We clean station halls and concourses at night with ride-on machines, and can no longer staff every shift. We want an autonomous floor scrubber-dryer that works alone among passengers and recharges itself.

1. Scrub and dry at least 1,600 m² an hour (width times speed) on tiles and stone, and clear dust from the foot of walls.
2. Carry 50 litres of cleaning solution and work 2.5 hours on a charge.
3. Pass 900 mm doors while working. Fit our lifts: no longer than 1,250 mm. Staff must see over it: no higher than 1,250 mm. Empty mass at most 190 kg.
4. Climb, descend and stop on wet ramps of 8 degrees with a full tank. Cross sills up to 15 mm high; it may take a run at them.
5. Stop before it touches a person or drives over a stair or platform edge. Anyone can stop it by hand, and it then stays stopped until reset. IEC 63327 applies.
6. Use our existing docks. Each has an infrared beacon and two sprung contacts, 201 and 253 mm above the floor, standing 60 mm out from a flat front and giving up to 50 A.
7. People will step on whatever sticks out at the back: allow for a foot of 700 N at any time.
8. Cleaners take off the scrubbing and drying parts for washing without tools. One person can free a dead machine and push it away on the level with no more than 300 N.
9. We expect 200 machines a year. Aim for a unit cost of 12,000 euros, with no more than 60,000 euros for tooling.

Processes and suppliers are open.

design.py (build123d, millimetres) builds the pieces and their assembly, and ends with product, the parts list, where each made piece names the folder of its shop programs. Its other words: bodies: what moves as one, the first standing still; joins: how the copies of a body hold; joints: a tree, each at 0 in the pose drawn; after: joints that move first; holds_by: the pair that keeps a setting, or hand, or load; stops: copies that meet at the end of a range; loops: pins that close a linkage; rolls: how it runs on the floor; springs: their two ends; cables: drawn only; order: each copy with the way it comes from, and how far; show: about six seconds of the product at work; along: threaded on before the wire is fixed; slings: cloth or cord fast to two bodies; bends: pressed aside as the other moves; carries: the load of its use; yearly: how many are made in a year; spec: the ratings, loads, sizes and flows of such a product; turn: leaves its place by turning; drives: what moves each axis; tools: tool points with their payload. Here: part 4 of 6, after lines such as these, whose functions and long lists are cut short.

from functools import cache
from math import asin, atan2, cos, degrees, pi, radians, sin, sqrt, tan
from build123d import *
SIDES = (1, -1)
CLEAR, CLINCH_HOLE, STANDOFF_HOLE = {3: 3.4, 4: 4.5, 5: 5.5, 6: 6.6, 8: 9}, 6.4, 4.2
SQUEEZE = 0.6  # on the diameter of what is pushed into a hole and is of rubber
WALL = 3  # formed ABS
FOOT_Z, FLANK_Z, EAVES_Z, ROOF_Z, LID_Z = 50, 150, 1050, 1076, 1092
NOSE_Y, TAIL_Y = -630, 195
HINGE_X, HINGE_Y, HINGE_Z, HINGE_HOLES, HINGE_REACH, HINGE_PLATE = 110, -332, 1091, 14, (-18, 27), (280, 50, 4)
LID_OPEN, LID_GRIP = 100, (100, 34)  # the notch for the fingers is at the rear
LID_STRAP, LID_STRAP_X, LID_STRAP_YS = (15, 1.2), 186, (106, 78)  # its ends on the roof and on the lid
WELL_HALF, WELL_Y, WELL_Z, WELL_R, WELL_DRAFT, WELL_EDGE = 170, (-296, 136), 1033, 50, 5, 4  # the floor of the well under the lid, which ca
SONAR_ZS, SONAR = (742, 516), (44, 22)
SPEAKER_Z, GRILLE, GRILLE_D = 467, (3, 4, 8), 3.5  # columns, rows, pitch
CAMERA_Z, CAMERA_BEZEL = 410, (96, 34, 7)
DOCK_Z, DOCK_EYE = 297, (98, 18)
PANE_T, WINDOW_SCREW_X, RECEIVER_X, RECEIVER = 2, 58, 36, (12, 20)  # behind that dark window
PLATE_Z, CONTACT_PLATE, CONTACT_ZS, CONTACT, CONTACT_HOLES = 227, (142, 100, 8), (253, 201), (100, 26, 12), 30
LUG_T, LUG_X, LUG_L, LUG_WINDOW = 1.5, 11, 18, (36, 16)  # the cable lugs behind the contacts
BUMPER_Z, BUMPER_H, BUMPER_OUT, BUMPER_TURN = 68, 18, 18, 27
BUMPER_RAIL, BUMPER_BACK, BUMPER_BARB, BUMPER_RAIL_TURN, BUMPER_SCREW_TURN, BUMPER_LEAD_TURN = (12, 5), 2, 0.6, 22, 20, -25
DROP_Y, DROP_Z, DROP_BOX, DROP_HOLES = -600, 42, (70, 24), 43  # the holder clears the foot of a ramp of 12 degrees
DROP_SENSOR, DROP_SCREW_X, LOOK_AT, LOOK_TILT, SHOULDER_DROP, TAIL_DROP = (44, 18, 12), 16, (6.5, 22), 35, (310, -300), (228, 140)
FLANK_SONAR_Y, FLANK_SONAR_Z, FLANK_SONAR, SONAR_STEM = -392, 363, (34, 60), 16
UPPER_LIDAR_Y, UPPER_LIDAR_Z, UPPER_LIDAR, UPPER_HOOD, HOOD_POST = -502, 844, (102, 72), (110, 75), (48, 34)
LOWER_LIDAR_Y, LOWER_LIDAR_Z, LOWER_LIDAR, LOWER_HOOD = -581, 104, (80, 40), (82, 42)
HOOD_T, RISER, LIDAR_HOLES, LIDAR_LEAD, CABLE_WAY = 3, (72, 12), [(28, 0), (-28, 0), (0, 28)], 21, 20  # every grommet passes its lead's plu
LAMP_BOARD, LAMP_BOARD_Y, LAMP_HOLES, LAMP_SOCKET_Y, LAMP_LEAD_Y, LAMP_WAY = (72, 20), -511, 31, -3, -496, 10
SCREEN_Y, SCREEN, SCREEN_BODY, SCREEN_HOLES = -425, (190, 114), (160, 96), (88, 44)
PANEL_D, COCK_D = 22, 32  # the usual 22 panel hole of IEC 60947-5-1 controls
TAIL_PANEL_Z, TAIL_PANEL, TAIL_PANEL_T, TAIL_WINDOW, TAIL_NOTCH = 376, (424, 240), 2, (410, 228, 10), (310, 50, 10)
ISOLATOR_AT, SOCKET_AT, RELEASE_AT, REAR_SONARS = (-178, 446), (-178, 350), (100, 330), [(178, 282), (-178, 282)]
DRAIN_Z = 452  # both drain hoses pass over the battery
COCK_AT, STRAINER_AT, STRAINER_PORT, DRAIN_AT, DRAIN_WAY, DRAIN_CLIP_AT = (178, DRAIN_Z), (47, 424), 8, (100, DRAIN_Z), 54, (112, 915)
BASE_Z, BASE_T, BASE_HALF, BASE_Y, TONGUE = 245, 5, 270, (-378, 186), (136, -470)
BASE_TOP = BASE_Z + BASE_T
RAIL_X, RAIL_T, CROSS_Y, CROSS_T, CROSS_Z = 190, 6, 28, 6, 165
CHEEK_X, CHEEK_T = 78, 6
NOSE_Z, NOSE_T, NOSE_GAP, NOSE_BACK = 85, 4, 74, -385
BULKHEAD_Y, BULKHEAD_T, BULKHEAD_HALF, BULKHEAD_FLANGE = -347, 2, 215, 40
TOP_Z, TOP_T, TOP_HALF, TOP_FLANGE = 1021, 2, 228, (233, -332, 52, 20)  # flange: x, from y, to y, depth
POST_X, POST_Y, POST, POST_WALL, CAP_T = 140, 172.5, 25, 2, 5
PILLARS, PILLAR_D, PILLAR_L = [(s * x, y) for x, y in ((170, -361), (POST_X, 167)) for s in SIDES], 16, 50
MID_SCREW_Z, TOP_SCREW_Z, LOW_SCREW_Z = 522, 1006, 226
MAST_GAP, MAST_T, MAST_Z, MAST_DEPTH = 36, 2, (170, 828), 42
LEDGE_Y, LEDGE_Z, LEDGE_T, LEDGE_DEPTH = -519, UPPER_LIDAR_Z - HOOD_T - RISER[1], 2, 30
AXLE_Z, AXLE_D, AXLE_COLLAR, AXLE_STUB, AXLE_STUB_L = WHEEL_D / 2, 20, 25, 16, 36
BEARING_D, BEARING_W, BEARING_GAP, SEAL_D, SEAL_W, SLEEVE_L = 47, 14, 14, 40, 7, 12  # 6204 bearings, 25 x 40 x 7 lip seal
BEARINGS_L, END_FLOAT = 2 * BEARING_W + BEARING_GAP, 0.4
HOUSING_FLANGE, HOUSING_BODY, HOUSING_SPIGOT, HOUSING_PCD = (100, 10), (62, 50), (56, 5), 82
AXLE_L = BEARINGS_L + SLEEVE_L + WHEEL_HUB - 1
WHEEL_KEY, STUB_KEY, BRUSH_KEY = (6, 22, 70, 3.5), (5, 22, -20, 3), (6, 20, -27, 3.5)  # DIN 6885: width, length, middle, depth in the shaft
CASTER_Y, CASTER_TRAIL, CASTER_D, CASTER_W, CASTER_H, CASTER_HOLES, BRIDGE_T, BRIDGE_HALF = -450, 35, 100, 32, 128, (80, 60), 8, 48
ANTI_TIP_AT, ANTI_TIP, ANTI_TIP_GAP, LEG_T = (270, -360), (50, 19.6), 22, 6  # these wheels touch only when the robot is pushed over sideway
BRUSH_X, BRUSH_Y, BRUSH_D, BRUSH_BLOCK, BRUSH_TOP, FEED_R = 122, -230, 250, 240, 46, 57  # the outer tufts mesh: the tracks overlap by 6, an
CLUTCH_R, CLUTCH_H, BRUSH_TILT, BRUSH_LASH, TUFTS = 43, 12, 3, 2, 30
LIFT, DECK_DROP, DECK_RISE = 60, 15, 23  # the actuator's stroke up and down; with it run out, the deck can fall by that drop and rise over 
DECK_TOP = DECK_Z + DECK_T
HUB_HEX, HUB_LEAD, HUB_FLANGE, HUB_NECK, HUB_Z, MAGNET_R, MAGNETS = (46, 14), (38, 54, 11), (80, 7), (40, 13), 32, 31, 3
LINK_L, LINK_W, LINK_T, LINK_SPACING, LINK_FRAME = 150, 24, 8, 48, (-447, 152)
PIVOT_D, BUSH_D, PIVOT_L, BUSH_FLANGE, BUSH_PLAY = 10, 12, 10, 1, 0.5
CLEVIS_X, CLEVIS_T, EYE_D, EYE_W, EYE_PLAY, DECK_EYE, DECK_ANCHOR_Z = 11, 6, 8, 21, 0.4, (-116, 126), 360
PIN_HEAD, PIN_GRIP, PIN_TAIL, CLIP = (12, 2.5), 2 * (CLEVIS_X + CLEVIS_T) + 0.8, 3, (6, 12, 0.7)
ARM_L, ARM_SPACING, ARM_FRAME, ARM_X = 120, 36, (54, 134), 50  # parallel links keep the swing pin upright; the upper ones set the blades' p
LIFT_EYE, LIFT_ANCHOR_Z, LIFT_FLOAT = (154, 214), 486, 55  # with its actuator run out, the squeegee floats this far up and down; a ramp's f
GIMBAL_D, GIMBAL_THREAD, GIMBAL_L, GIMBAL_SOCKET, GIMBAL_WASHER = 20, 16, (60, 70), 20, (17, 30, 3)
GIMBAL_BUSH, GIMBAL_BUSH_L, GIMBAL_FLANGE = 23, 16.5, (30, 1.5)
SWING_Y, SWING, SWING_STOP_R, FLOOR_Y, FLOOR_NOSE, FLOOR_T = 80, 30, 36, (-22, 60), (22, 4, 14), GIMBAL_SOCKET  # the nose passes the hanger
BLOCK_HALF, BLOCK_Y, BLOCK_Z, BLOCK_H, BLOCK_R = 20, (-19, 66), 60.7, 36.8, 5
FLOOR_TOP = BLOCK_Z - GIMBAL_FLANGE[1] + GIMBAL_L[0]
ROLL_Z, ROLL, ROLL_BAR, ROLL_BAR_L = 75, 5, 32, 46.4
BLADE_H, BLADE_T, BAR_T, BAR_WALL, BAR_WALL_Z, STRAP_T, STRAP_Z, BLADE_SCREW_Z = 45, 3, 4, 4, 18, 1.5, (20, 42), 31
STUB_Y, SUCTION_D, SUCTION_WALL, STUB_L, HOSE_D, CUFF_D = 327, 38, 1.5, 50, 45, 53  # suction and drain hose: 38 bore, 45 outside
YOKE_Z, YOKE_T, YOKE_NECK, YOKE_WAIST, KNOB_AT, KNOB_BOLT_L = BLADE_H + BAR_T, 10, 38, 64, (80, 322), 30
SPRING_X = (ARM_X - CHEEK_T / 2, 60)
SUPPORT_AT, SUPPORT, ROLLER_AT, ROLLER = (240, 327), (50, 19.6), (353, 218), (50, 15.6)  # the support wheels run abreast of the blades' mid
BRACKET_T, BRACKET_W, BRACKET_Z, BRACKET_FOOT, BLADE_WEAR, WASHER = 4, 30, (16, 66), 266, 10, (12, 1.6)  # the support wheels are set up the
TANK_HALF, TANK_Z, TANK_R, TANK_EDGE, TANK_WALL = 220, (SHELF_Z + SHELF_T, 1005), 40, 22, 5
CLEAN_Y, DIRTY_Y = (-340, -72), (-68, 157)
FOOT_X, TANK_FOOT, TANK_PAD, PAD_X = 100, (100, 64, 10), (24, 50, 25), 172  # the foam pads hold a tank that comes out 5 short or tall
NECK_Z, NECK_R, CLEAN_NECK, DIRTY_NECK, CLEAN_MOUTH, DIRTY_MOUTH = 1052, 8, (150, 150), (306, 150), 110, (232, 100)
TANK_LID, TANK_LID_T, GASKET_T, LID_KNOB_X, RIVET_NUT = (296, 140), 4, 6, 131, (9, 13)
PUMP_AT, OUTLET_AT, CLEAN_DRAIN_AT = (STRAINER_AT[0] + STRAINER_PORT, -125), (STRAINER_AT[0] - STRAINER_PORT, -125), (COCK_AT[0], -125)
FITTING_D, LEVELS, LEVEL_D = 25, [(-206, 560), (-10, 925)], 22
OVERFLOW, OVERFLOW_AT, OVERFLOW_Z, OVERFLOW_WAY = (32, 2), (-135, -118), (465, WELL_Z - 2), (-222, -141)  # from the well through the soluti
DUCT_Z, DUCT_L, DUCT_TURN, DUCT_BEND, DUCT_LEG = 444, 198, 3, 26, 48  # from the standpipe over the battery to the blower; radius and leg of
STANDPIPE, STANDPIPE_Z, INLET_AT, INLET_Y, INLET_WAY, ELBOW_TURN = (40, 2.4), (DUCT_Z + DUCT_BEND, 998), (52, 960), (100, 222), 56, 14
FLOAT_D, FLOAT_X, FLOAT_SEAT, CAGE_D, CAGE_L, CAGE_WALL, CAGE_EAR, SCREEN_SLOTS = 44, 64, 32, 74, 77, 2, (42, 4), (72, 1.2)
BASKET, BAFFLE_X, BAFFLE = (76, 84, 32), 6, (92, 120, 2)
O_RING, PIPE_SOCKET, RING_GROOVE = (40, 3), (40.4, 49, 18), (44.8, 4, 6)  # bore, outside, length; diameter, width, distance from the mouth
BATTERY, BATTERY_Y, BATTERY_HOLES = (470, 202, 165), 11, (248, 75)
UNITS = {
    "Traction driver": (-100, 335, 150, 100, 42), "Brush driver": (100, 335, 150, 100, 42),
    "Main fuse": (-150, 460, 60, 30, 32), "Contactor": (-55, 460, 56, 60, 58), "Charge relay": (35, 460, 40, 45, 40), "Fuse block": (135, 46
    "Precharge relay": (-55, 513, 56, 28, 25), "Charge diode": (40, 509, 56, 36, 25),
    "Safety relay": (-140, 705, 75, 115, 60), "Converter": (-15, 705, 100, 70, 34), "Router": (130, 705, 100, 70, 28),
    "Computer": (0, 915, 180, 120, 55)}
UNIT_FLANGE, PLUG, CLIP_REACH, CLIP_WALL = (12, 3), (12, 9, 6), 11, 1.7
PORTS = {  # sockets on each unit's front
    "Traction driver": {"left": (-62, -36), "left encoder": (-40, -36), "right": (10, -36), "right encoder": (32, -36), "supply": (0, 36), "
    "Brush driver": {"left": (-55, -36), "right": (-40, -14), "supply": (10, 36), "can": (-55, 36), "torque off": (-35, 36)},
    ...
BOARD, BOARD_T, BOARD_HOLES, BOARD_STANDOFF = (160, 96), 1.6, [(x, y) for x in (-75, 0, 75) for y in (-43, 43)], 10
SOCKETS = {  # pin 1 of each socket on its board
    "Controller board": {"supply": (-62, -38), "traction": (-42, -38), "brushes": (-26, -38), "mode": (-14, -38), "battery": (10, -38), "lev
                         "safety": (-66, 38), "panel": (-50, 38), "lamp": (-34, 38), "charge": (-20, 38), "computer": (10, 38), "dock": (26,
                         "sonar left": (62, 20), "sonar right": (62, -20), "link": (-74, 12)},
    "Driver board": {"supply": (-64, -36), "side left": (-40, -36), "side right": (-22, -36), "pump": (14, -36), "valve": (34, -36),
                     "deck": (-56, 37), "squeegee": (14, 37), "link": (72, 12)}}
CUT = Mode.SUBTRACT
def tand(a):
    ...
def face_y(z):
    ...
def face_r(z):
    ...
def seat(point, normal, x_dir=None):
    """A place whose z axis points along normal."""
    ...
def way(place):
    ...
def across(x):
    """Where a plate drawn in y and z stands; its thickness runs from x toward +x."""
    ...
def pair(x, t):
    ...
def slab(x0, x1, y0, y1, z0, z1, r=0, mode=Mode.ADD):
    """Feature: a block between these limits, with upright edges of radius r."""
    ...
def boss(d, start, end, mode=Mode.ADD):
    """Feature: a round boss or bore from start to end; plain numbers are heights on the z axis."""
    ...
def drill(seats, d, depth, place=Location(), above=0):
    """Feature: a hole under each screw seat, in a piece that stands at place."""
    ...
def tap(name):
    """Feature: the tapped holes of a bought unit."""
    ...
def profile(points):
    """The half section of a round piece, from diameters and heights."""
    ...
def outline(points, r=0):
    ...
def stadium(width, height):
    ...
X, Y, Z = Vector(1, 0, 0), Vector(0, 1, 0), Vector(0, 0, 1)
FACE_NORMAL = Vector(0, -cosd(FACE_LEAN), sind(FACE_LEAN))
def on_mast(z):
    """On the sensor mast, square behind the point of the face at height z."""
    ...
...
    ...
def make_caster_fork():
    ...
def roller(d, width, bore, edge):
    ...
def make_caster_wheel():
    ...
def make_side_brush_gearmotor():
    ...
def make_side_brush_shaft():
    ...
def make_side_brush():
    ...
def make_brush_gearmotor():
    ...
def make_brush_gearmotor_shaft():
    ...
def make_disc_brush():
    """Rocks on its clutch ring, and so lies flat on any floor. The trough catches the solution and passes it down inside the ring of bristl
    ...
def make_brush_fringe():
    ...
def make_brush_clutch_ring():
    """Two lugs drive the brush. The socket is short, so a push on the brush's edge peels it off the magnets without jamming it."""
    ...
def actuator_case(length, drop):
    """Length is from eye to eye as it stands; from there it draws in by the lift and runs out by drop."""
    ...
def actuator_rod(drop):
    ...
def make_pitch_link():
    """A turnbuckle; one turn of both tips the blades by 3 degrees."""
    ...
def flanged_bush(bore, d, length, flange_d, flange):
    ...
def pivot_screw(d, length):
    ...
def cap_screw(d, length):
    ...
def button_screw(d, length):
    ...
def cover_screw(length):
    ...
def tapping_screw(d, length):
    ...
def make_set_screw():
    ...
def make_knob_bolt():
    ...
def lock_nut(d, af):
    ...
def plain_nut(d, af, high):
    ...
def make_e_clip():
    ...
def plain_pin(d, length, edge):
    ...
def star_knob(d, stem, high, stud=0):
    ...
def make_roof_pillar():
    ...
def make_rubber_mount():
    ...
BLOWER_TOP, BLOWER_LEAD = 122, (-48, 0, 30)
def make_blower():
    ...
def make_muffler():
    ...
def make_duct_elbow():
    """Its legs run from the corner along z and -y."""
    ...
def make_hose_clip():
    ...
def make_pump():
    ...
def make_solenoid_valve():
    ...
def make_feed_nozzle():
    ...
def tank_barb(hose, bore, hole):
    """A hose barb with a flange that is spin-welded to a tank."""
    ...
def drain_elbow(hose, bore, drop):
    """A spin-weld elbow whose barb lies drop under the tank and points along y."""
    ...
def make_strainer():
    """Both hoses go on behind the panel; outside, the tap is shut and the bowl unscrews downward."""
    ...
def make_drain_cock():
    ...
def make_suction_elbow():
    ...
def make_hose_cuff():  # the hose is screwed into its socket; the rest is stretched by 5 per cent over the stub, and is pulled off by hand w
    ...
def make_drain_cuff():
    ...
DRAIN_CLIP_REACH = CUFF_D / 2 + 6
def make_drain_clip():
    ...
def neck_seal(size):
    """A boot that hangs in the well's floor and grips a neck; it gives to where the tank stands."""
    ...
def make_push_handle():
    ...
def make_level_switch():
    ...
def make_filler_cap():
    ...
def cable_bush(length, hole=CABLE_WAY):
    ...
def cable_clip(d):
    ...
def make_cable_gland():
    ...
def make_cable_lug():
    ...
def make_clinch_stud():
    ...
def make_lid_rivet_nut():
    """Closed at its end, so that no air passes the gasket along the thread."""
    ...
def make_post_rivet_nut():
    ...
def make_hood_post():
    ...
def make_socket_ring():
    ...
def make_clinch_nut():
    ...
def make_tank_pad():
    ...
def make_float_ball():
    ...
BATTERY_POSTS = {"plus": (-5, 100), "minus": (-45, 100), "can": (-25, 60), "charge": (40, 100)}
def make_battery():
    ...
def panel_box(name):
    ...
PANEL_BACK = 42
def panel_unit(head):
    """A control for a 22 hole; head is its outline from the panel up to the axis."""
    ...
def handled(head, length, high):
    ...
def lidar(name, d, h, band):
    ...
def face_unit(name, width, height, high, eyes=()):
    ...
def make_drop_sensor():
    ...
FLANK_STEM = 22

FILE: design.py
def sonar_stem(wall):
    """The outline of a rubber stem, with a barb behind the wall."""
    d = SONAR_STEM + SQUEEZE
    return [(d, 0), (d, -wall), (d + 1, -wall), (SONAR_STEM - 1, -wall - 5), (SONAR_STEM - 1, -FLANK_STEM), (0, -FLANK_STEM)]


def make_flank_sonar():
    """Lies on the shoulder's corner; z points out of the side."""
    width, height = FLANK_SONAR
    with BuildPart() as sonar:
        extrude(Plane((0, 0, -12)) * stadium(height, width), amount=17)
        fillet(sonar.faces().sort_by(Axis.Z)[-1].edges(), 3)
        add(AT_FLANK_SONARS[0].inverse() * shoulders(0)[0], mode=CUT)
        revolve(profile([(0, 0), *sonar_stem(9)]), Axis.Z)
    return sonar.part


AT_FLANK_SONARS = [seat(p.position, way(p), Z) for p in FLANK_SONAR_SEATS]


def make_left_flank_sonar():
    with BuildPart() as sonar:
        add(mirror(make_flank_sonar(), Plane.XZ, mode=Mode.PRIVATE))
    return sonar.part


def make_rear_sonar():
    with BuildPart() as sonar:
        revolve(profile([(0, 2.5), (22, 2.5), (25, 0), *sonar_stem(TAIL_PANEL_T + 0.5)]), Axis.Z)
    return sonar.part


def round_skirt(section, turn, mode=Mode.ADD):
    """Feature: a section, with x out of the face and y up it, swept round the face at the bumper's height."""
    y = face_y(BUMPER_Z)
    axis = Axis((0, y + face_r(BUMPER_Z), 0), Z)
    revolve((Plane((0, y, BUMPER_Z), x_dir=FACE_NORMAL, z_dir=-X) * section).rotate(axis, -turn), axis, 2 * turn, mode=mode)


def rail_section(*inside):
    """The outline of the bumper's rail, with a barb on each flank; inside are further corners of its upper half."""
    half, high = BUMPER_RAIL[0] / 2, BUMPER_RAIL[1]
    upper = [(0, half), (high - 2, half), (high - 2, half + BUMPER_BARB), (high, half - 0.4), *inside]
    return outline([*upper, *((x, -y) for x, y in upper[::-1])])


def make_bumper_rail():
    with BuildPart() as rail:
        round_skirt(rail_section((BUMPER_RAIL[1], 4.5), (BUMPER_BACK, 4.5)), BUMPER_RAIL_TURN)
        drill(seats("bumper"), CLEAR[4], BUMPER_BACK + 1, above=1)
    return rail.part


def make_bumper():
    """Clips over its rail and the screws' heads; nothing pierces it."""
    with BuildPart() as bumper:
        with BuildSketch(mode=Mode.PRIVATE) as section:
            Rectangle(BUMPER_OUT, BUMPER_H, align=(Align.MIN, Align.CENTER))
            fillet(section.vertices().group_by(Axis.X)[-1], 7)
        round_skirt(section.sketch, BUMPER_TURN)
        round_skirt(rail_section(), BUMPER_RAIL_TURN + 0.5, CUT)
    return bumper.part


def make_touch_screen():
    with BuildPart() as screen:
        slab(-SCREEN[0] / 2, SCREEN[0] / 2, -SCREEN[1] / 2, SCREEN[1] / 2, 0, 7, r=8)
        slab(-SCREEN_BODY[0] / 2, SCREEN_BODY[0] / 2, -SCREEN_BODY[1] / 2, SCREEN_BODY[1] / 2, -24, 0, r=5)
        slab(-77, 77, -43, 43, 6.5, 7, mode=CUT)
        tap("Touch screen")
    return screen.part


def make_lid_strap():
    """Lies doubled under the shut lid; it is taut when the lid is open, and takes the hand's force off the hinges."""
    (width, t), low, high = LID_STRAP, ROOF_Z, LID_Z - WALL
    hinge_at, r = Vector(HINGE_Y, HINGE_Z), (high - low) / 2
    taut = (hinge_at + (Vector(LID_STRAP_YS[1], high) - hinge_at).rotate(Axis.Z, LID_OPEN) - Vector(LID_STRAP_YS[0], low)).length
    fold = (sum(LID_STRAP_YS) + pi * (r - t / 2) - taut) / 2
    with BuildPart() as strap:
        for radius, mode in ((r, Mode.ADD), (r - t, CUT)):
            boss(2 * radius, (-width / 2, fold, low + r), (width / 2, fold, low + r), mode)
        slab(-width, width, fold, fold + 2 * r, low, high, mode=CUT)
        for y, z, s in zip(LID_STRAP_YS, (low, high), SIDES):
            slab(-width / 2, width / 2, fold, y + 10, *sorted((z, z + s * t)))
            boss(CLEAR[5], (0, y, z), (0, y, z + s * t), CUT)
    return strap.part


def make_hinge_foot():
    z = ROOF_Z - HINGE_Z
    with BuildPart() as foot:
        slab(-22, 22, HINGE_REACH[0] - 7, 4, z, z + 3, r=2)
        for x in (8, -22):
            slab(x, x + 14, -4, 4, z + 3, 0)
            boss(8, (x, 0, 0), (x + 14, 0, 0))
        boss(4, (-8, 0, 0), (8, 0, 0))
        drill(seats("roof hinges")[:2], CLEAR[4], 3, AT_HINGES[0])
    return foot.part


def make_hinge_leaf():
    z = LID_Z - HINGE_Z
    with BuildPart() as leaf:
        boss(8, (-7.9, 0, 0), (7.9, 0, 0))
        slab(-7.9, 7.9, 0, 20, z, z + 3)
        slab(-22, 22, 19, HINGE_REACH[1] + 7, z, z + 3, r=2)
        boss(4.05, (-8, 0, 0), (8, 0, 0), CUT)
        drill(seats("lid hinges")[:2], CLEAR[4], 3, AT_HINGES[0])
    return leaf.part


# ================================================================ the robot
AT_BEARINGS = [at * Pos(0, 0, z) for at in AT_AXLES for z in (0, BEARING_W + BEARING_GAP)]
AT_BRUSH_HUBS = [Pos(s * BRUSH_X, BRUSH_Y, HUB_Z) for s in SIDES]
AT_DRAINS = [seat(at, -Z, -X) for at in ((*CLEAN_DRAIN_AT, TANK_Z[0]), (FOOT_X, DIRTY_MID, TANK_Z[0] - TANK_FOOT[2]))]
AT_ELBOW = on_tail(*INLET_AT) * Pos(0, 0, INLET_Y[1] - TAIL_Y) * Rot(0, 0, ELBOW_TURN)
AT_DRAIN_CUFF = Pos(DRAIN_CLIP_AT[0], TAIL_Y + DRAIN_CLIP_REACH, DRAIN_CLIP_AT[1])
AT_BRUSHES = [Pos(s * BRUSH_X, BRUSH_Y) for s in SIDES]
AT_WELL_SEALS = [Pos(*at, WELL_Z) for at, _ in WELL_PORTS]
AT_RECEIVER = on_mast(DOCK_Z) * Pos(RECEIVER_X, 0, PANE_BACK - 2 - RECEIVER[1])
AT_LONG_BUSHES = [*(Pos(*at, BASE_TOP) for at in BASE_BUSHES), *(Pos(s * NOSE_WAY[0], NOSE_WAY[1], NOSE_Z + NOSE_T) for s in SIDES),
                  *(at * seat((0, hood_back(size), z + LIDAR_LEAD), Y) for at, z, size in ((AT_UPPER, UPPER_LIDAR_Z, UPPER_LIDAR), (AT_LOWER, LOWER_LIDAR_Z, LOWER_LIDAR)))]
AT_CLINCH_NUTS = [*(at * under(0, 0, -MAST_T - LEDGE_T) for at in seats("mast")[2::3]), *(under(*p, TOP_Z - BULKHEAD_T) for p in PILLARS[:2]),
                  *(at * under(0, 0, -WALL - TOP_T) for at in cover_screws(TOP_SCREW_Z))]
AT_DUCT_CLIPS = [at * seat(leg * (DUCT_LEG - 14), leg, -X) for at in AT_DUCT_ELBOWS for leg in (Z, -Y)]
AT_GIMBAL_BUSHES = [AT_BLOCK * Pos(0, 0, -GIMBAL_FLANGE[1]), AT_BLOCK * under(0, 0, BLOCK_H + GIMBAL_FLANGE[1]), AT_ROLL, AT_ROLL * under(0, 0, ROLL_BAR_L + 2 * GIMBAL_FLANGE[1])]
AT_PADS = [Pos(s * PAD_X, y, TOP_Z) for s in SIDES for ys in (CLEAN_Y, DIRTY_Y) for y in (ys[0] + 60, ys[1] - 60)]


def copies(piece, places):
    return [place * piece for place in places]


if __name__ == "__main__":
    assembly = Compound(children=[
        Location() * make_front_cover(),  # Front cover-1
        Location() * right_cover(),  # Right cover-1
        Location() * make_left_cover(),  # Left cover-1
        Location() * make_rear_cover(),  # Rear cover-1
        Location() * make_roof(),  # Roof-1
        Location() * make_lid(),  # Lid-1
        Location() * make_lamp_lens(),  # Lamp lens-1
        on_roof(0, LAMP_BOARD_Y) * make_lamp_board(),  # Lamp board-1
        AT_BOARDS["Controller board"] * make_controller_board(),  # Controller board-1
        AT_BOARDS["Driver board"] * make_driver_board(),  # Driver board-1
        *copies(make_hinge_plate(), [Pos(0, HINGE_Y + reach, z - WALL) for reach, z in zip(HINGE_REACH, (ROOF_Z, LID_Z))]),  # Hinge plate
        AT_UPPER * make_upper_lidar_hood(),  # Upper lidar hood-1
        AT_UPPER * make_hood_roof(),  # Hood roof-1
        AT_LOWER * make_lower_lidar_hood(),  # Lower lidar hood-1
        *copies(make_lidar_riser(), [AT_UPPER * Pos(0, 0, LEDGE_Z), AT_LOWER * Pos(0, 0, NOSE_Z + NOSE_T)]),  # Lidar riser
        on_mast(CAMERA_Z) * make_camera_bezel(),  # Camera bezel-1
        on_mast(PLATE_Z) * make_contact_plate(),  # Contact plate-1
        *copies(make_charging_contact(), AT_CONTACTS),  # Charging contact
        Pos(0, DROP_Y, DROP_Z) * make_drop_sensor_holder(),  # Drop sensor holder-1
        *copies(make_corner_sensor_holder(), AT_CORNERS),  # Corner sensor holder
        on_mast(DOCK_Z) * make_window_holder(),  # Window holder-1
        on_mast(DOCK_Z) * Pos(0, 0, PANE_BACK) * make_window_pane(),  # Window pane-1
        AT_BASE * make_base_plate(),  # Base plate-1
        *copies(make_wheel_rail(), pair(RAIL_X, RAIL_T)),  # Wheel rail
        seat((0, CROSS_Y + CROSS_T, 0), -Y, X) * make_cross_plate(),  # Cross plate-1
        AT_BEAM * make_cross_beam(),  # Cross beam-1
        *copies(make_front_cheek(), pair(CHEEK_X, CHEEK_T)),  # Front cheek
        AT_BRIDGE * make_caster_bridge(),  # Caster bridge-1
        AT_NOSE * make_nose_plate(),  # Nose plate-1
        *copies(make_lift_hanger(), pair(ARM_X - CHEEK_T, CHEEK_T)),  # Lift hanger
        *copies(make_anti_tip_leg(), pair(ANTI_TIP_AT[0] - LEG_T, LEG_T)),  # Anti-tip leg
        *copies(make_actuator_post(), [AT_DECK_ACTUATOR * side for side in pair(CLEVIS_X, CLEVIS_T)]),  # Actuator post

        *copies(make_actuator_lug(), [AT_LIFT_ACTUATOR * side for side in pair(CLEVIS_X, CLEVIS_T)]),  # Actuator lug
        AT_BULKHEAD * make_bulkhead(),  # Bulkhead-1
        AT_SHELF * make_tank_shelf(),  # Tank shelf-1
        *copies(make_shelf_rib(), AT_RIBS),  # Shelf rib
        *copies(make_rear_post(), [Pos(s * POST_X, POST_Y, BASE_TOP) for s in SIDES]),  # Rear post
        *copies(make_post_cap(), [Pos(s * POST_X, POST_Y, TOP_Z - CAP_T) for s in SIDES]),  # Post cap
        AT_TAIL_PANEL * make_tail_panel(),  # Tail panel-1
        AT_LEDGE * make_lidar_ledge(),  # Lidar ledge-1
        AT_TOP * make_top_plate(),  # Top plate-1
        AT_MAST * make_sensor_mast(),  # Sensor mast-1
        *copies(make_bearing_housing(), AT_AXLES),  # Bearing housing
        *copies(make_wheel_shaft(), AT_AXLES),  # Wheel shaft
        *copies(make_seal_sleeve(), [at * Pos(0, 0, BEARINGS_L) for at in AT_AXLES]),  # Seal sleeve
        *copies(make_end_washer(), [*(at * Pos(0, 0, AXLE_L + 1) for at in AT_AXLES), *(under(s * BRUSH_X, BRUSH_Y, HUB_Z) for s in SIDES)]),  # End washer
        *copies(make_side_brush_hub(), AT_SIDE_HUBS),  # Side brush hub
        AT_DECK * make_deck_plate(),  # Deck plate-1
        *copies(make_deck_rim(), AT_SKIRTS),  # Deck rim
        *copies(make_splash_skirt(), AT_SKIRTS),  # Splash skirt
        *copies(make_skirt_band(), AT_SKIRTS),  # Skirt band
        *copies(make_deck_lug(), pair(CHEEK_X, CHEEK_T)),  # Deck lug
        *copies(make_lift_lug(), pair(CLEVIS_X, CLEVIS_T)),  # Lift lug
        *copies(make_lift_link(), AT_LINKS),  # Lift link
        *copies(make_brush_hub(), AT_BRUSH_HUBS),  # Brush hub
        *copies(make_eye_pin(), AT_EYE_PINS),  # Eye pin
        *copies(make_lift_arm_side(), pair(CLEVIS_X, CLEVIS_T)),  # Lift arm side
        *copies(make_lift_arm_cheek(), pair(ARM_X - CHEEK_T, CHEEK_T)),  # Lift arm cheek
        *copies(make_squeegee_link(), AT_ARM_LINKS),  # Squeegee link
        AT_FLOOR * make_lift_arm_floor(),  # Lift arm floor-1
        AT_BLOCK * make_swing_block(),  # Swing block-1
        AT_ROLL * Pos(0, 0, GIMBAL_FLANGE[1]) * make_roll_bar(),  # Roll bar-1
        AT_YOKE * make_yoke(),  # Yoke-1
        *copies(make_spring_lug(), pair(SPRING_X[1] - BRACKET_T / 2, BRACKET_T)),  # Spring lug
        *copies(make_wheel_bracket(), pair(SUPPORT_AT[0] - BRACKET_T, BRACKET_T)),  # Wheel bracket
        *copies(make_centring_spring(), [seat(a, b - a) for a, b in SPRING_ENDS]),  # Centring spring
        AT_BAR * make_squeegee_plate(),  # Squeegee plate-1
        Location() * make_rear_wall(),  # Rear wall-1
        Location() * make_front_wall(),  # Front wall-1
        Location() * make_rear_blade(),  # Rear blade-1
        Location() * make_front_blade(),  # Front blade-1
        Location() * make_rear_strap(),  # Rear strap-1
        Location() * make_front_strap(),  # Front strap-1
        Pos(0, STUB_Y, BLADE_H) * make_suction_stub(),  # Suction stub-1
        AT_CLEAN * make_solution_tank(),  # Solution tank-1
        AT_DIRTY * make_recovery_tank(),  # Recovery tank-1
        Pos(-FOOT_X, DIRTY_MID, STANDPIPE_Z[0]) * make_standpipe(),  # Standpipe-1
        AT_DUCT * seat((0, -DUCT_BEND, 0), -Y) * make_air_duct(),  # Air duct-1
        seat((INLET_AT[0], INLET_Y[0], INLET_AT[1]), Y) * make_inlet_pipe(),  # Inlet pipe-1
        AT_DIRTY * Pos(0, 0, NECK_Z + GASKET_SET) * make_tank_lid(),  # Tank lid-1
        across(BAFFLE_X) * Pos(DIRTY_MID, NECK_Z + GASKET_SET) * make_baffle(),  # Baffle-1
        Pos(*OVERFLOW_AT, OVERFLOW_Z[0]) * make_overflow_pipe(),  # Overflow pipe-1
        AT_DIRTY * Pos(0, 0, NECK_Z) * make_lid_gasket(),  # Lid gasket-1
        AT_CAGE * make_float_cage(),  # Float cage-1
        AT_SCREEN * make_float_screen(),  # Float screen-1
        AT_BASKET * make_debris_basket(),  # Debris basket-1
        *copies(make_drive_gearmotor(), AT_AXLES),  # Drive gearmotor
        *copies(make_drive_brake(), AT_AXLES),  # Drive brake
        *copies(make_drive_encoder(), AT_AXLES),  # Drive encoder
        *copies(make_drive_output(), AT_AXLES),  # Drive output
        *copies(make_bearing_inner_ring(), AT_BEARINGS),  # Bearing inner ring
        *copies(make_bearing_outer_ring(), AT_BEARINGS),  # Bearing outer ring
        *copies(make_lip_seal(), [at * Pos(0, 0, HOUSING_BODY[1] - SEAL_W) for at in AT_AXLES]),  # Lip seal
        *copies(parallel_key(WHEEL_KEY, AXLE_D), AT_AXLES),  # Wheel key
        *copies(parallel_key(STUB_KEY, AXLE_STUB), AT_AXLES),  # Drive key
        *copies(parallel_key(BRUSH_KEY, AXLE_D), AT_BRUSH_MOTORS),  # Brush key
        *copies(make_wheel_centre(), AT_AXLES),  # Wheel centre
        *copies(make_wheel_tyre(), AT_AXLES),  # Wheel tyre
        Pos(0, CASTER_Y) * make_caster_plate(),  # Caster plate-1
        Pos(0, CASTER_Y) * make_caster_fork(),  # Caster fork-1
        seat((-CASTER_W / 2, CASTER_Y + CASTER_TRAIL, CASTER_D / 2), X) * make_caster_wheel(),  # Caster wheel-1
        *copies(make_side_brush_gearmotor(), AT_SIDE_MOTORS),  # Side brush gearmotor
        *copies(make_side_brush_shaft(), AT_SIDE_MOTORS),  # Side brush shaft
        *copies(make_side_brush(), AT_SIDE_HUBS),  # Side brush
        *copies(make_brush_gearmotor(), AT_BRUSH_MOTORS),  # Brush gearmotor
        *copies(make_brush_gearmotor_shaft(), AT_BRUSH_MOTORS),  # Brush gearmotor shaft
        *copies(make_disc_brush(), AT_BRUSHES),  # Disc brush
        *copies(make_brush_fringe(), [AT_BRUSHES[0] * Rot(0, 0, 180 / TUFTS), AT_BRUSHES[1]]),  # Brush fringe
        *copies(make_brush_clutch_ring(), AT_BRUSHES),  # Brush clutch ring
        *copies(plain_pin(*MAGNET, 0.2), [at * Pos(p) for at in AT_BRUSH_HUBS for p in ring(MAGNETS, 2 * MAGNET_R, HUB_HEX[1])]),  # Brush magnet
        AT_DECK_ACTUATOR * actuator_case(DECK_ANCHOR_Z - DECK_EYE[1], DECK_DROP),  # Deck actuator-1
        Pos(0, *DECK_EYE) * actuator_rod(DECK_DROP),  # Deck actuator rod-1
        AT_LIFT_ACTUATOR * actuator_case(LIFT_ANCHOR_Z - LIFT_EYE[1], LIFT_FLOAT),  # Squeegee actuator-1
        Pos(0, *LIFT_EYE) * actuator_rod(LIFT_FLOAT),  # Squeegee actuator rod-1
        *copies(flanged_bush(PIVOT_D, BUSH_D, LINK_T + BUSH_FLANGE, 18, BUSH_FLANGE), [at * Pos(0, 0, BUSH_PLAY) for at in (*LINK_SEATS[0], *LINK_SEATS[1], *ARM_SEATS[0][:2], *ARM_SEATS[1][:2])]),  # Link bush
        *copies(make_pitch_link(), AT_PITCH_LINKS),  # Pitch link
        *copies(flanged_bush(GIMBAL_D, GIMBAL_BUSH, GIMBAL_BUSH_L, *GIMBAL_FLANGE), AT_GIMBAL_BUSHES),  # Gimbal bush
        AT_BLOCK * Pos(0, SWING_STOP_R, BLOCK_H - STOP_PIN_DEPTH) * plain_pin(*STOP_PIN, 1),  # Stop pin-1
        *copies(make_e_clip(), [at * Pos(0, 0, PIN_GRIP + 0.02) for at in AT_EYE_PINS]),  # Pin clip
        *copies(roller(*SUPPORT, 8.1, 4), [at * Pos(0, 0, WASHER[1] + 0.2) for at in AT_SUPPORTS]),  # Support wheel
        *copies(annulus(6.4, WASHER[0], 0, WASHER[1]), AT_SUPPORTS),  # Washer M6
        Pos(0, SWING_Y, FLOOR_TOP) * annulus(*GIMBAL_WASHER[:2], 0, GIMBAL_WASHER[2]),  # Washer M16-1
        *copies(roller(*ANTI_TIP, 10.1, 4), [at * Pos(0, 0, 0.2) for at in AT_ANTI_TIPS]),  # Anti-tip wheel
        *copies(roller(*ROLLER, 8.1, 4), [at * Pos(0, 0, 0.2) for at in AT_ROLLERS]),  # Tip roller
        *copies(make_knob_bolt(), [under(s * KNOB_AT[0], KNOB_AT[1], BLADE_H) for s in SIDES]),  # Knob bolt
        *copies(star_knob(40, 18, 32), [Pos(s * KNOB_AT[0], KNOB_AT[1], YOKE_Z + YOKE_T) for s in SIDES]),  # Squeegee knob
        *copies(star_knob(32, 14, 22, 16), [AT_DIRTY * Pos(s * LID_KNOB_X, 0, NECK_Z + GASKET_SET + TANK_LID_T) for s in SIDES]),  # Lid knob
        *copies(make_lid_rivet_nut(), [AT_DIRTY * Pos(s * LID_KNOB_X, 0, NECK_Z) for s in SIDES]),  # Lid rivet nut
        AT_BLOWER * make_blower(),  # Blower-1
        AT_MUFFLER * make_muffler(),  # Muffler-1
        *copies(make_duct_elbow(), AT_DUCT_ELBOWS),  # Duct elbow
        *copies(make_hose_clip(), [*AT_DUCT_CLIPS, AT_ELBOW * Pos(0, 0, -18) * Rot(0, 0, 90)]),  # Hose clip
        *copies(make_tank_pad(), AT_PADS),  # Tank pad
        *copies(make_socket_ring(), [mouth * Pos(0, 0, RING_GROOVE[2]) for mouth in (AT_CAGE * CAGE_SOCKET, AT_BASKET * BASKET_SOCKET)]),  # Socket ring
        *copies(make_clinch_nut(), AT_CLINCH_NUTS),  # Clinch nut
        *copies(make_rubber_mount(), BLOWER_MOUNTS),  # Rubber mount
        AT_PUMP * make_pump(),  # Pump-1
        AT_VALVE * make_solenoid_valve(),  # Solenoid valve-1
        *copies(make_feed_nozzle(), [Pos(s * (BRUSH_X - FEED_R), BRUSH_Y, DECK_TOP) for s in SIDES]),  # Feed nozzle
        under(*OUTLET_AT, TANK_Z[0]) * tank_barb(10, 6, FITTING_D),  # Tank outlet-1
        on_panel(*STRAINER_AT) * make_strainer(),  # Strainer-1
        AT_DRAINS[0] * drain_elbow(FITTING_D, 20, AT_DRAINS[0].position.Z - DRAIN_Z),  # Drain fitting-1
        AT_DRAINS[1] * drain_elbow(SUCTION_D, 33, AT_DRAINS[1].position.Z - DRAIN_Z),  # Recovery drain fitting-1
        on_panel(*COCK_AT) * make_drain_cock(),  # Drain cock-1
        on_panel(*DRAIN_AT) * cable_bush(TAIL_PANEL_T, DRAIN_WAY),  # Hose bush-1
        AT_DRAIN_CLIP * make_drain_clip(),  # Drain clip-1
        AT_DRAIN_CUFF * make_drain_cuff(),  # Drain cuff-1
        AT_WELL_SEALS[0] * neck_seal(WELL_PORTS[0][1]),  # Filler seal-1
        AT_WELL_SEALS[1] * neck_seal(WELL_PORTS[1][1]),  # Neck seal-1
        AT_WELL_SEALS[2] * neck_seal(WELL_PORTS[2][1]),  # Overflow seal-1
        Location() * make_push_handle(),  # Push handle-1
        *copies(make_post_rivet_nut(), AT_GRIP_NUTS),  # Post rivet nut
        AT_ELBOW * make_suction_elbow(),  # Suction elbow-1
        Pos(0, STUB_Y, BLADE_H) * make_hose_cuff(),  # Hose cuff-1
        *copies(make_level_switch(), AT_LEVELS),  # Level switch
        AT_CLEAN * Pos(0, 0, NECK_Z) * make_filler_cap(),  # Filler cap-1
        AT_CAGE * Pos(FLOAT_X, 0, FLOAT_LOW) * make_float_ball(),  # Float ball-1
        Pos(0, BATTERY_Y, BASE_TOP) * make_battery(),  # Battery-1
        on_bulkhead(*UNITS["Traction driver"][:2]) * panel_box("Traction driver"),  # Traction driver-1
        on_bulkhead(*UNITS["Brush driver"][:2]) * panel_box("Brush driver"),  # Brush driver-1
        on_bulkhead(*UNITS["Main fuse"][:2]) * panel_box("Main fuse"),  # Main fuse-1
        on_bulkhead(*UNITS["Contactor"][:2]) * panel_box("Contactor"),  # Contactor-1
        on_bulkhead(*UNITS["Charge relay"][:2]) * panel_box("Charge relay"),  # Charge relay-1
        on_bulkhead(*UNITS["Precharge relay"][:2]) * panel_box("Precharge relay"),  # Precharge relay-1
        on_bulkhead(*UNITS["Charge diode"][:2]) * panel_box("Charge diode"),  # Charge diode-1
        on_bulkhead(*UNITS["Fuse block"][:2]) * panel_box("Fuse block"),  # Fuse block-1
        on_bulkhead(*UNITS["Safety relay"][:2]) * panel_box("Safety relay"),  # Safety relay-1
        on_bulkhead(*UNITS["Converter"][:2]) * panel_box("Converter"),  # Converter-1
        on_bulkhead(*UNITS["Router"][:2]) * panel_box("Router"),  # Router-1
        on_bulkhead(*UNITS["Computer"][:2]) * panel_box("Computer"),  # Computer-1
        *copies(annulus(3, STANDOFF_HOLE, 0, BOARD_STANDOFF + BULKHEAD_T), [at * Pos(*p, -BOARD_STANDOFF - BULKHEAD_T) for at in AT_BOARDS.values() for p in BOARD_HOLES]),  # Board standoff
        *copies(make_clinch_stud(), [at * Pos(0, 0, -UNIT_FLANGE[1] - BULKHEAD_T) for at in seats("units")]),  # Clinch stud
        *copies(cable_clip(8), AT_CLIPS[8]),  # Cable clip
        *copies(cable_clip(5), AT_CLIPS[5]),  # Small cable clip
        *copies(make_cable_gland(), AT_GLANDS),  # Cable gland
        *copies(plain_nut(GLAND_D, *GLAND_NUT), [at * under(0, 0, -BASE_T) for at in AT_GLANDS]),  # Gland nut
        *copies(make_cable_lug(), AT_LUGS),  # Cable lug
        *copies(make_lid_strap(), [Pos(s * LID_STRAP_X, 0) for s in SIDES]),  # Lid strap
        *copies(make_roof_pillar(), [Pos(*p, TOP_Z + TOP_T) for p in PILLARS]),  # Roof pillar
        AT_UPPER * Pos(0, 0, UPPER_LIDAR_Z) * lidar("Upper lidar", *UPPER_LIDAR, (18, 58)),  # Upper lidar-1
        AT_LOWER * Pos(0, 0, LOWER_LIDAR_Z) * lidar("Lower lidar", *LOWER_LIDAR, (16, 32)),  # Lower lidar-1
        *copies(make_hood_post(), AT_HOOD_POSTS),  # Hood post
        *copies(cable_bush(MAST_T), [at * under(0, 0, -MAST_T) for at in MAST_WAYS]),  # Cable bush
        *copies(cable_bush(5), AT_LONG_BUSHES),  # Long cable bush
        *copies(face_unit("Face sonar", *SONAR, FIELD_GAP + 0.5, ((10, 15), (-10, 15))), [on_mast(z) for z in SONAR_ZS]),  # Face sonar
        on_mast(SPEAKER_Z) * face_unit("Speaker", 42, 42, FIELD_GAP - WALL - 1.5, ((0, 34),)),  # Speaker-1
        on_mast(CAMERA_Z) * Pos(0, 0, CAMERA_BACK) * face_unit("Depth camera", 90, 25, 25, ((-30, 9), (-12, 12), (20, 9), (34, 8))),  # Depth camera-1
        AT_RECEIVER * plain_pin(RECEIVER[0] + SQUEEZE, RECEIVER[1], 1),  # Dock receiver-1
        *copies(make_drop_sensor(), AT_DROPS),  # Drop sensor
        AT_FLANK_SONARS[0] * make_flank_sonar(),  # Flank sonar-1
        AT_FLANK_SONARS[1] * make_left_flank_sonar(),  # Left flank sonar-1

        *copies(make_rear_sonar(), [on_panel(*p) for p in REAR_SONARS]),  # Rear sonar
        Location() * make_bumper(),  # Bumper-1
        Location() * make_bumper_rail(),  # Bumper rail-1
        on_roof(0, SCREEN_Y) * make_touch_screen(),  # Touch screen-1
        AT_PANEL_UNITS[0] * panel_unit([(29, 0), (29, 7), (20, 8), (20, 13), (40, 14), (40, 20), (28, 25), (0, 26)]),  # Stop button-1
        AT_PANEL_UNITS[1] * handled([(28, 0), (28, 5), (24, 7), (0, 7)], 18, 18),  # Key switch-1
        AT_PANEL_UNITS[2] * panel_unit([(27, 0), (27, 4), (22, 5), (21, 7), (0, 8)]),  # Start button-1
        AT_PANEL_UNITS[3] * panel_unit([(48, 0), (46, 20), (38, 27), (0, 29)]),  # Aerial-1
        AT_PANEL_UNITS[4] * handled([(34, 0), (34, 8), (28, 12), (0, 12)], 44, 28),  # Isolator-1
        AT_PANEL_UNITS[5] * panel_unit([(32, 0), (32, 4), (27, 4), (27, 16), (0, 16)]),  # Charge socket-1
        AT_PANEL_UNITS[6] * handled([(29, 0), (29, 5), (10, 6), (10, 24), (0, 24)], 48, 40),  # Brake release-1
        *copies(plain_nut(PANEL_D, PANEL_D + 5, 5), [at * under(0, 0, -wall) for at, wall in zip(AT_PANEL_UNITS, [WALL] * 4 + [TAIL_PANEL_T] * 3)]),  # Panel nut
        *copies(plain_nut(COCK_D, COCK_D + 5, 5), [on_panel(*p) * under(0, 0, -TAIL_PANEL_T) for p in (COCK_AT, STRAINER_AT)]),  # Cock nut
        *copies(make_hinge_foot(), AT_HINGES),  # Hinge foot
        *copies(make_hinge_leaf(), AT_HINGES),  # Hinge leaf
        *copies(cap_screw(8, 25), seats_of("Cap screw M8x25")),  # Cap screw M8x25
        *copies(cap_screw(8, 16), seats_of("Cap screw M8x16")),  # Cap screw M8x16
        *copies(cap_screw(6, 16), seats_of("Cap screw M6x16")),  # Cap screw M6x16
        *copies(cap_screw(5, 10), seats_of("Cap screw M5x10")),  # Cap screw M5x10
        *copies(cap_screw(5, 8), seats_of("Cap screw M5x8")),  # Cap screw M5x8
        *copies(cap_screw(4, 25), seats_of("Cap screw M4x25")),  # Cap screw M4x25
        *copies(cap_screw(4, 10), seats_of("Cap screw M4x10")),  # Cap screw M4x10
        *copies(cap_screw(4, 8), seats_of("Cap screw M4x8")),  # Cap screw M4x8
        *copies(cap_screw(3, 16), seats_of("Cap screw M3x16")),  # Cap screw M3x16
        *copies(cap_screw(3, 12), seats_of("Cap screw M3x12")),  # Cap screw M3x12
        *copies(cap_screw(3, 10), seats_of("Cap screw M3x10")),  # Cap screw M3x10
        *copies(cap_screw(3, 6), seats_of("Cap screw M3x6")),  # Cap screw M3x6
        *copies(button_screw(5, 8), seats_of("Button screw M5x8")),  # Button screw M5x8
        *copies(button_screw(4, 10), seats_of("Button screw M4x10")),  # Button screw M4x10
        *copies(button_screw(4, 12), seats_of("Bumper screw M4x12")),  # Bumper screw M4x12
        *copies(button_screw(5, 6), seats_of("Button screw M5x6")),  # Button screw M5x6
        *copies(cover_screw(8), seats_of("Cover screw M5x8")),  # Cover screw M5x8
        *copies(cover_screw(12), seats_of("Cover screw M5x12")),  # Cover screw M5x12
        *copies(plain_nut(16, 24, 14.8), seats_of("Nut M16")),  # Nut M16
        *copies(plain_nut(8, 13, 6.8), seats_of("Nut M8")),  # Nut M8
        *copies(plain_nut(6, 10, 5.2), seats_of("Nut M6")),  # Nut M6
        *copies(tapping_screw(4.2, 13), seats_of("Tapping screw 4.2x13")),  # Tapping screw 4.2x13
        *copies(tapping_screw(2.9, 13), seats_of("Tapping screw 2.9x13")),  # Tapping screw 2.9x13
        *copies(tapping_screw(2.9, 19), seats_of("Tapping screw 2.9x19")),  # Tapping screw 2.9x19
        *copies(make_set_screw(), seats_of("Set screw M5x8")),  # Set screw M5x8
        *copies(lock_nut(3, 5.5), seats_of("Lock nut M3")),  # Lock nut M3
        *copies(lock_nut(4, 7), seats_of("Lock nut M4")),  # Lock nut M4
        *copies(lock_nut(5, 8), seats_of("Lock nut M5")),  # Lock nut M5
        *copies(pivot_screw(10, 10), seats_of("Pivot screw 10x10")),  # Pivot screw 10x10
        *copies(pivot_screw(10, 20), seats_of("Pivot screw 10x20")),  # Pivot screw 10x20
        *copies(pivot_screw(20, 60), seats_of("Pivot screw 20x60")),  # Pivot screw 20x60
        *copies(pivot_screw(20, 70), seats_of("Pivot screw 20x70")),  # Pivot screw 20x70
        *copies(pivot_screw(8, 20), seats_of("Pivot screw 8x20")),  # Pivot screw 8x20
        *copies(pivot_screw(8, 16), seats_of("Pivot screw 8x16")),  # Pivot screw 8x16
    ])


# ================================================================ harness and hoses
def point(place, offset=(0, 0, 0)):
    return (place * Pos(offset)).position


def port(unit, name):
    if unit in SOCKETS:
        return point(AT_BOARDS[unit], (*SOCKETS[unit][name], BOARD_T + (11 if name == "supply" else 5)))
    x, z, _, _, depth = UNITS[unit]
    return point(on_bulkhead(x, z), (*PORTS[unit][name], depth + PLUG[2]))


def lead(d, finish, corners, end="frame", start="frame", slack=None, bow=None, bends=None):
    """A cable or hose along these corners, rounded to the radii in bends or to 3.2 diameters. With slack, its last stretch hangs free and arrives in that direction; bow is a body, place and direction on that stretch."""
    p = [Vector(c) for c in corners]
    last = p.pop() if slack else None
    ways = [(b - a).normalized() for a, b in zip(p, p[1:])]
    through = [[start, p[0], ways[0]]]
    for corner, a, b, radius in zip(p[1:], ways, ways[1:], bends or [3.2 * d] * len(p)):
        run = radius * tand(a.get_angle(b) / 2)
        for at, along in ((corner - a * run, a), (corner + b * run, b)):
            if (at - through[-1][1]).dot(along) > 1:
                through.append([start, at, along])
    if slack or (p[-1] - through[-1][1]).length > 1:
        through.append([start if slack else end, p[-1], ways[-1]])
    if bow:
        through.append([bow[0], Vector(bow[1]), Vector(bow[2]).normalized()])
    if slack:
        through.append([end, last, Vector(slack)])
    return {"d": d, "finish": finish, "through": [[body, [round(v, 1) for v in at], [round(v, 3) for v in along]] for body, at, along in through]}


RED, BLACK, GREY, BLUE, HOSE = "#b3261e rubber", "black rubber", "grey rubber", "#2f5fa8 rubber", "#c9d6dc rubber"


def out(p, y):
    """From a socket straight out to a plane of the harness."""
    return [p, (p.X, y, p.Z)]


def link(d, finish, a, b, via=(), y=None):
    """Between two sockets on the bulkhead."""
    y = y or (POWER_Y if d > 5 else SIGNAL_Y)
    return lead(d, finish, [*out(port(*a), y), *((x, y, z) for x, z in via), *out(port(*b), y)[::-1]])


def feed(d, finish, a, rest, via=(), y=None, **ends):
    """From a socket on the bulkhead out into the robot."""
    y = y or (POWER_Y if d > 5 else SIGNAL_Y)
    return lead(d, finish, [*out(port(*a), y), *((x, y, z) for x, z in via), *rest], **ends)


def behind(place, offset=(0, 0, 0)):
    """The last stretch to the back of a unit on the mast."""
    p = point(place, offset)
    return [p + FACE_NORMAL * ((SENSOR_Y - p.Y) / FACE_NORMAL.Y), p]


def below(place, z=1000, back=PANEL_BACK):
    p = point(place, (0, 0, -back))
    return [(p.X, p.Y, z), p]


def clipped(d):
    """How far a clip holds a cable's middle off the plate."""
    return d / 2 + CLIP_WALL


def battery_post(name, reach=0):
    y, z = BATTERY_POSTS[name]
    return Vector(-BATTERY[0] / 2 - 12 - reach, BATTERY_Y + y, BASE_TOP + z)


def rear_unit(place, back, dx=0, dz=0, y=105):
    p = point(place, (dx, dz, -back))
    return [(p.X, y, p.Z), p]


def drop_lead(n, reach=18):
    """The last stretch to the side of a drop sensor."""
    _, depth, high = DROP_SENSOR
    return [point(AT_DROPS[n], (0, depth / 2 + run, -high / 2)) for run in (reach, 0)]


def bowden(s, loop):
    """From a brake's lever in a wide loop through the cross plate, up behind the battery, and by a lined elbow into the release handle."""
    stop, handle = Vector(s * RELEASE_X, -RELEASE_STOP, AXLE_Z + RELEASE_LEVER[0]), point(AT_PANEL_UNITS[6], (-3 * s, -4, -PANEL_BACK))
    ahead, knee = stop - Y * BOWDEN_BEND, handle - Y * (BOWDEN_ELBOW * tand((90 + BOWDEN_LEAN) / 2))
    low = (knee.X, knee.Y + (knee.Z - BOWDEN_LOW_Z) * tand(BOWDEN_LEAN), BOWDEN_LOW_Z)
    return lead(BOWDEN_D, BLACK, [stop, ahead, (loop[0], ahead.Y, loop[1]), low, knee, handle], bends=[BOWDEN_BEND] * 3 + [BOWDEN_ELBOW])


CONTROLLER, DRIVER = "Controller board", "Driver board"
lug_ends = [at * Pos(LUG_X, 0, LUG_L) for at in AT_LUGS]
OVER_BATTERY, BEHIND_BATTERY = 484, RELEASE_WAY[1]  # on the right the cables pass above and behind the battery, which slides out that way
# Rails. 25.6 V from the battery, 100 A: main fuse, isolator, then the contactor to the fuse block with its minus bar:
#   40 A traction driver (two motors of 13 A, 26 A peak, with their brakes and encoders), 30 A brush driver (two motors of 10 A, 20 A peak),
#   25 A blower (17 A), 10 A driver board (actuators 2 x 2.5 A; side brushes 2 x 1.3 A and pump 0.9 A, each with its own fuse and shunt; valve 0.3 A).
# 12 V, 10 A from the converter, on a 15 A branch between isolator and contactor: computer, screen, router, both lidars, controller board, safety relay and its eight drop sensors.
# 5 V, 1 A and 3.3 V from the controller board: ultrasonic sensors, dock receiver, level switches, key and start button; it also switches lamp, charge relay and the safety relay's two mode inputs.
# The safety relay has two circuits. Emergency stop, latching: stop button, bumper and brake release. It takes the torque off both drivers, opens the loop that feeds
#   the brakes, and drops the contactor, so that blower and pump stop and the valve shuts. The start button resets it, but only if the contactor's mirror contact
#   shows it open; the precharge relay then fills the drivers' capacitors through 10 ohms before the contactor closes.
# Protective stop, self-resetting: the lower lidar's field and the five drop sensors that look down. It takes the torque off and closes the brakes, leaves the contactor in,
#   and gives the drives back by itself 2 s after the cause has gone. The three drop sensors that look ahead only enforce 0.3 m/s, and the controller is told to slow down.
# The relay reads both wheels' speed from the traction driver's encoder outputs, and picks the lidar's field by it: 600 deep at full speed, 300 up to 0.3 m/s.
#   The controller asks for a mode on two lines, and the relay grants it only while the wheels keep to it. Backing, at 0.3 m/s at most, mutes the field and the front
#   drop sensors, so the robot can leave a wall, an edge or the dock; the tail's drop sensors and ultrasonic sensors guard it. Docking, at 0.1 m/s at most, takes a field
#   that leaves out the dock, whose sprung contacts stand 60 out and meet the robot's before the bumper touches. The bumper is never muted.
# The dock charges through the charge relay, a 60 A fuse and a diode, behind the isolator: the battery can't feed the contacts. CAN joins controller, drivers and battery.
CABLES = [
    feed(9, RED, ("Main fuse", "in"), [(-260, -415, 440), (-260, -100, 440), battery_post("plus", 31), battery_post("plus")], y=-440),
    feed(9, RED, ("Main fuse", "out"), [(-232, -425, 462), (-232, -120, 462), *rear_unit(AT_PANEL_UNITS[4], PANEL_BACK, -5, y=30)]),
    feed(9, RED, ("Contactor", "in"), [(-246, -432, 480), (-246, -120, 480), *rear_unit(AT_PANEL_UNITS[4], PANEL_BACK, 5, y=70)], y=-466),
    feed(9, BLACK, ("Fuse block", "minus"), [(-270, -415, 385), battery_post("minus", 31), battery_post("minus")], via=[(100, 410), (-215, 410)]),
    lead(8, BLACK, [battery_post("charge"), battery_post("charge", 27), (battery_post("charge", 27).X, 119, SOCKET_AT[1]), *rear_unit(AT_PANEL_UNITS[5], PANEL_BACK, y=119)]),
    link(4, RED, ("Contactor", "ahead"), ("Main fuse", "branch in")),
    link(9, RED, ("Contactor", "out"), ("Fuse block", "in")),
    link(8, BLACK, ("Fuse block", "traction"), ("Traction driver", "supply"), [(60, 371)]),
    link(8, BLACK, ("Fuse block", "brushes"), ("Brush driver", "supply")),
    link(6, BLACK, ("Fuse block", "board"), (DRIVER, "supply"), [(101, 544)]),
    feed(7, BLACK, ("Fuse block", "blower"), [(-245, -400, 300), point(AT_BLOWER, (-158, *BLOWER_LEAD[1:])), point(AT_BLOWER, BLOWER_LEAD)], via=[(169, 320), (-200, 320)]),
    link(4, RED, ("Main fuse", "branch"), ("Converter", "plus"), [(-53, 510)]),
    link(4, BLACK, ("Fuse block", "converter"), ("Converter", "minus"), [(0, 520), (0, 640)]),
    link(4, BLACK, ("Converter", "safety"), ("Safety relay", "supply")),
    link(4, BLACK, ("Converter", "controller"), (CONTROLLER, "supply")),
    link(4, BLACK, ("Converter", "router"), ("Router", "supply")),
    link(5, BLACK, ("Converter", "computer"), ("Computer", "supply"), [(-115, 775), (-115, 895)]),
    link(4, GREY, ("Safety relay", "contactor"), ("Contactor", "coil"), [(-167, 480)]),
    link(4, GREY, ("Safety relay", "status"), (CONTROLLER, "safety"), [(39, 657)]),
    link(4, GREY, ("Safety relay", "mode"), (CONTROLLER, "mode"), [(-5, 630), (-5, 542)]),
    link(4, GREY, ("Safety relay", "speed"), ("Traction driver", "speed"), [(-120, 640)]),
    link(4, GREY, ("Safety relay", "edge"), (CONTROLLER, "drop"), [(-70, 650), (147, 650)]),
    link(4, GREY, ("Safety relay", "precharge"), ("Precharge relay", "coil"), [(-149, 513)]),
    link(4, RED, ("Contactor", "ahead"), ("Precharge relay", "in")),
    link(4, RED, ("Precharge relay", "out"), ("Contactor", "behind")),
    link(4, GREY, ("Safety relay", "traction"), ("Traction driver", "torque off"), [(-186, 660), (-186, 400)]),
    link(4, GREY, ("Safety relay", "brakes"), ("Traction driver", "brakes"), [(-180, 650), (-180, 415)]),
    link(4, GREY, ("Safety relay", "brushes"), ("Brush driver", "torque off"), [(-8, 640), (-8, 405)]),
    *(feed(4, GREY, ("Safety relay", name), [(x, -511, 290), (x, -511, LOWER_LIDAR_Z + LIDAR_LEAD), point(AT_LOWER, (x, LOWER_LIDAR[0] / 2 - 0.5, LOWER_LIDAR_Z + LIDAR_LEAD))], via=[(x - 118, 380)], y=SENSOR_Y)
      for name, x in (("lidar", 5), ("field", -5))),
    feed(4, GREY, ("Safety relay", "release"), [(246, -400, OVER_BATTERY), (246, BEHIND_BATTERY, OVER_BATTERY), *rear_unit(AT_PANEL_UNITS[6], PANEL_BACK, dz=6, y=BEHIND_BATTERY)], via=[(198, 770), (198, OVER_BATTERY)]),
    *(feed(5, GREY, ("Safety relay", f"drop {side} front"), [*((s * (NOSE_WAY[0] + 5), NOSE_WAY[1], z) for z in (260, 46)), *drop_lead(n)], via=[(s * 190, 645), (s * 190, 330)])
      for side, s, n in zip(("right", "left"), SIDES, (6, 7))),
    feed(5, GREY, ("Safety relay", "drop nose"), [(*NOSE_WAY, 260), (*NOSE_WAY, 60), (90, -558, 60), *drop_lead(0, 28)], via=[(-20, 640), (130, 330)]),
    feed(5, GREY, ("Safety relay", "drop ahead"), [drop_lead(1, 10)[0] - FACE_NORMAL * 70, *drop_lead(1, 10)], via=[(-100, 380)], y=SENSOR_Y),
    *(feed(5, GREY, ("Safety relay", f"drop {side}"), [(drop_lead(n)[0].X, SIGNAL_Y, drop_lead(n)[0].Z), *drop_lead(n)], via=[(s * 208, 655), (s * 208, 300)]) for side, s, n in zip(("right", "left"), SIDES, (2, 3))),
    *(feed(5, GREY, ("Safety relay", f"drop {side} tail"), [*((s * DROP_LEAD_X, y, BASE_Z - clipped(5)) for y in (SIGNAL_Y, DROP_CLIP_YS[1] + 8)), *drop_lead(n)], via=[(s * 202, 660), (s * 202, 295)])
      for side, s, n in zip(("right", "left"), SIDES, (4, 5))),
    feed(4, GREY, ("Safety relay", "stop"), below(AT_PANEL_UNITS[0]), via=[(-149, 1000)]),
    feed(4, GREY, ("Safety relay", "reset"), below(AT_PANEL_UNITS[2]), via=[(-167, 985)]),
    feed(4, GREY, ("Safety relay", "bumper"), [(-NOSE_WAY[0], NOSE_WAY[1], 260), (-NOSE_WAY[0], NOSE_WAY[1], 66), point(BUMPER_LEAD, (0, 0, -50)), point(BUMPER_LEAD)], via=[(-194, 700), (-194, 330)]),
    feed(7, RED, ("Charge relay", "in"), behind(lug_ends[0]), y=SENSOR_Y),
    feed(7, BLACK, ("Fuse block", "charge"), [(60, SENSOR_Y - 24, 290), (40, SENSOR_Y - 24, 240), behind(lug_ends[1])[0] - Y * 24, point(lug_ends[1])], y=SENSOR_Y),
    link(7, RED, ("Charge relay", "out"), ("Charge diode", "in")),
    link(7, RED, ("Charge diode", "out"), ("Contactor", "charge")),
    link(4, GREY, (CONTROLLER, "charge"), ("Charge relay", "coil")),
    link(4, BLUE, (CONTROLLER, "traction"), ("Traction driver", "can"), [(63, 420)]),
    link(4, BLUE, (CONTROLLER, "brushes"), ("Brush driver", "can"), [(79, 420)]),
    feed(4, BLUE, (CONTROLLER, "battery"), [(-258, -400, 350), (-258, -100, 350), battery_post("can", 21), battery_post("can")], via=[(115, 400), (-205, 400)]),
    link(5, GREY, (CONTROLLER, "link"), (DRIVER, "link"), y=-385),
    link(4, BLUE, (CONTROLLER, "computer"), ("Computer", "controller"), [(115, 915)]),
    feed(4, GREY, (CONTROLLER, "blower"), [(-236, -400, 290), point(AT_BLOWER, (-149, 0, 15)), point(AT_BLOWER, (-48, 0, 15))], via=[(163, 290), (-200, 290)]),
    *(feed(4, GREY, (CONTROLLER, "levels"), [(TANK_HALF + 6, -415, z), (TANK_HALF + 6, y - 15, z)], via=[(190, 542), (190, z + 14 * (z < 600))]) for y, z in LEVELS),
    feed(4, GREY, (CONTROLLER, "panel"), below(AT_PANEL_UNITS[1]), via=[(170, 660), (170, 1000)]),
    feed(4, GREY, (CONTROLLER, "panel"), below(AT_PANEL_UNITS[2]), via=[(-105, 660), (-105, 985)]),
    *(feed(1.8, colour, (CONTROLLER, "lamp"), [(x, y, z) for y, z in ((LAMP_LEAD_Y, 1010), (LAMP_LEAD_Y, ROOF_Z + 13), (LAMP_BOARD_Y + LAMP_SOCKET_Y, ROOF_Z + 13), (LAMP_BOARD_Y + LAMP_SOCKET_Y, ROOF_Z + 5))],
           via=[(105 + x, 660), (105 + x, 1000)]) for colour, x in ((RED, 1), (BLACK, -1))),
    feed(4, GREY, (CONTROLLER, "dock"), behind(AT_RECEIVER), y=SENSOR_Y),
    *(feed(4, GREY, (CONTROLLER, "sonar front"), behind(on_mast(z)), y=SENSOR_Y) for z in SONAR_ZS),
    *(feed(4, GREY, (CONTROLLER, f"sonar {side}"), [(s * 235, FLANK_SONAR_Y, 430), (s * 235, FLANK_SONAR_Y, FLANK_SONAR_Z), point(at, (0, 0, -FLANK_STEM))], via=[(s * 200, 505)])
      for side, s, at in zip(("right", "left"), SIDES, AT_FLANK_SONARS)),
    *(feed(4, GREY, (CONTROLLER, "sonar rear"), [(s * 258, -400, z), (s * 258, BEHIND_BATTERY + 8, z), *rear_unit(on_panel(*p), FLANK_STEM, y=BEHIND_BATTERY + 8)], via=[(s * 205, 520), (s * 205, z)])
      for s, p, z in zip(SIDES, REAR_SONARS, (OVER_BATTERY, 282))),
    feed(5, BLUE, ("Router", "upper lidar"), [(0, -424, UPPER_LIDAR_Z + LIDAR_LEAD), (0, UPPER_LIDAR_Y + UPPER_LIDAR[0] / 2, UPPER_LIDAR_Z + LIDAR_LEAD)], via=[(120, UPPER_LIDAR_Z + LIDAR_LEAD)], y=-424),
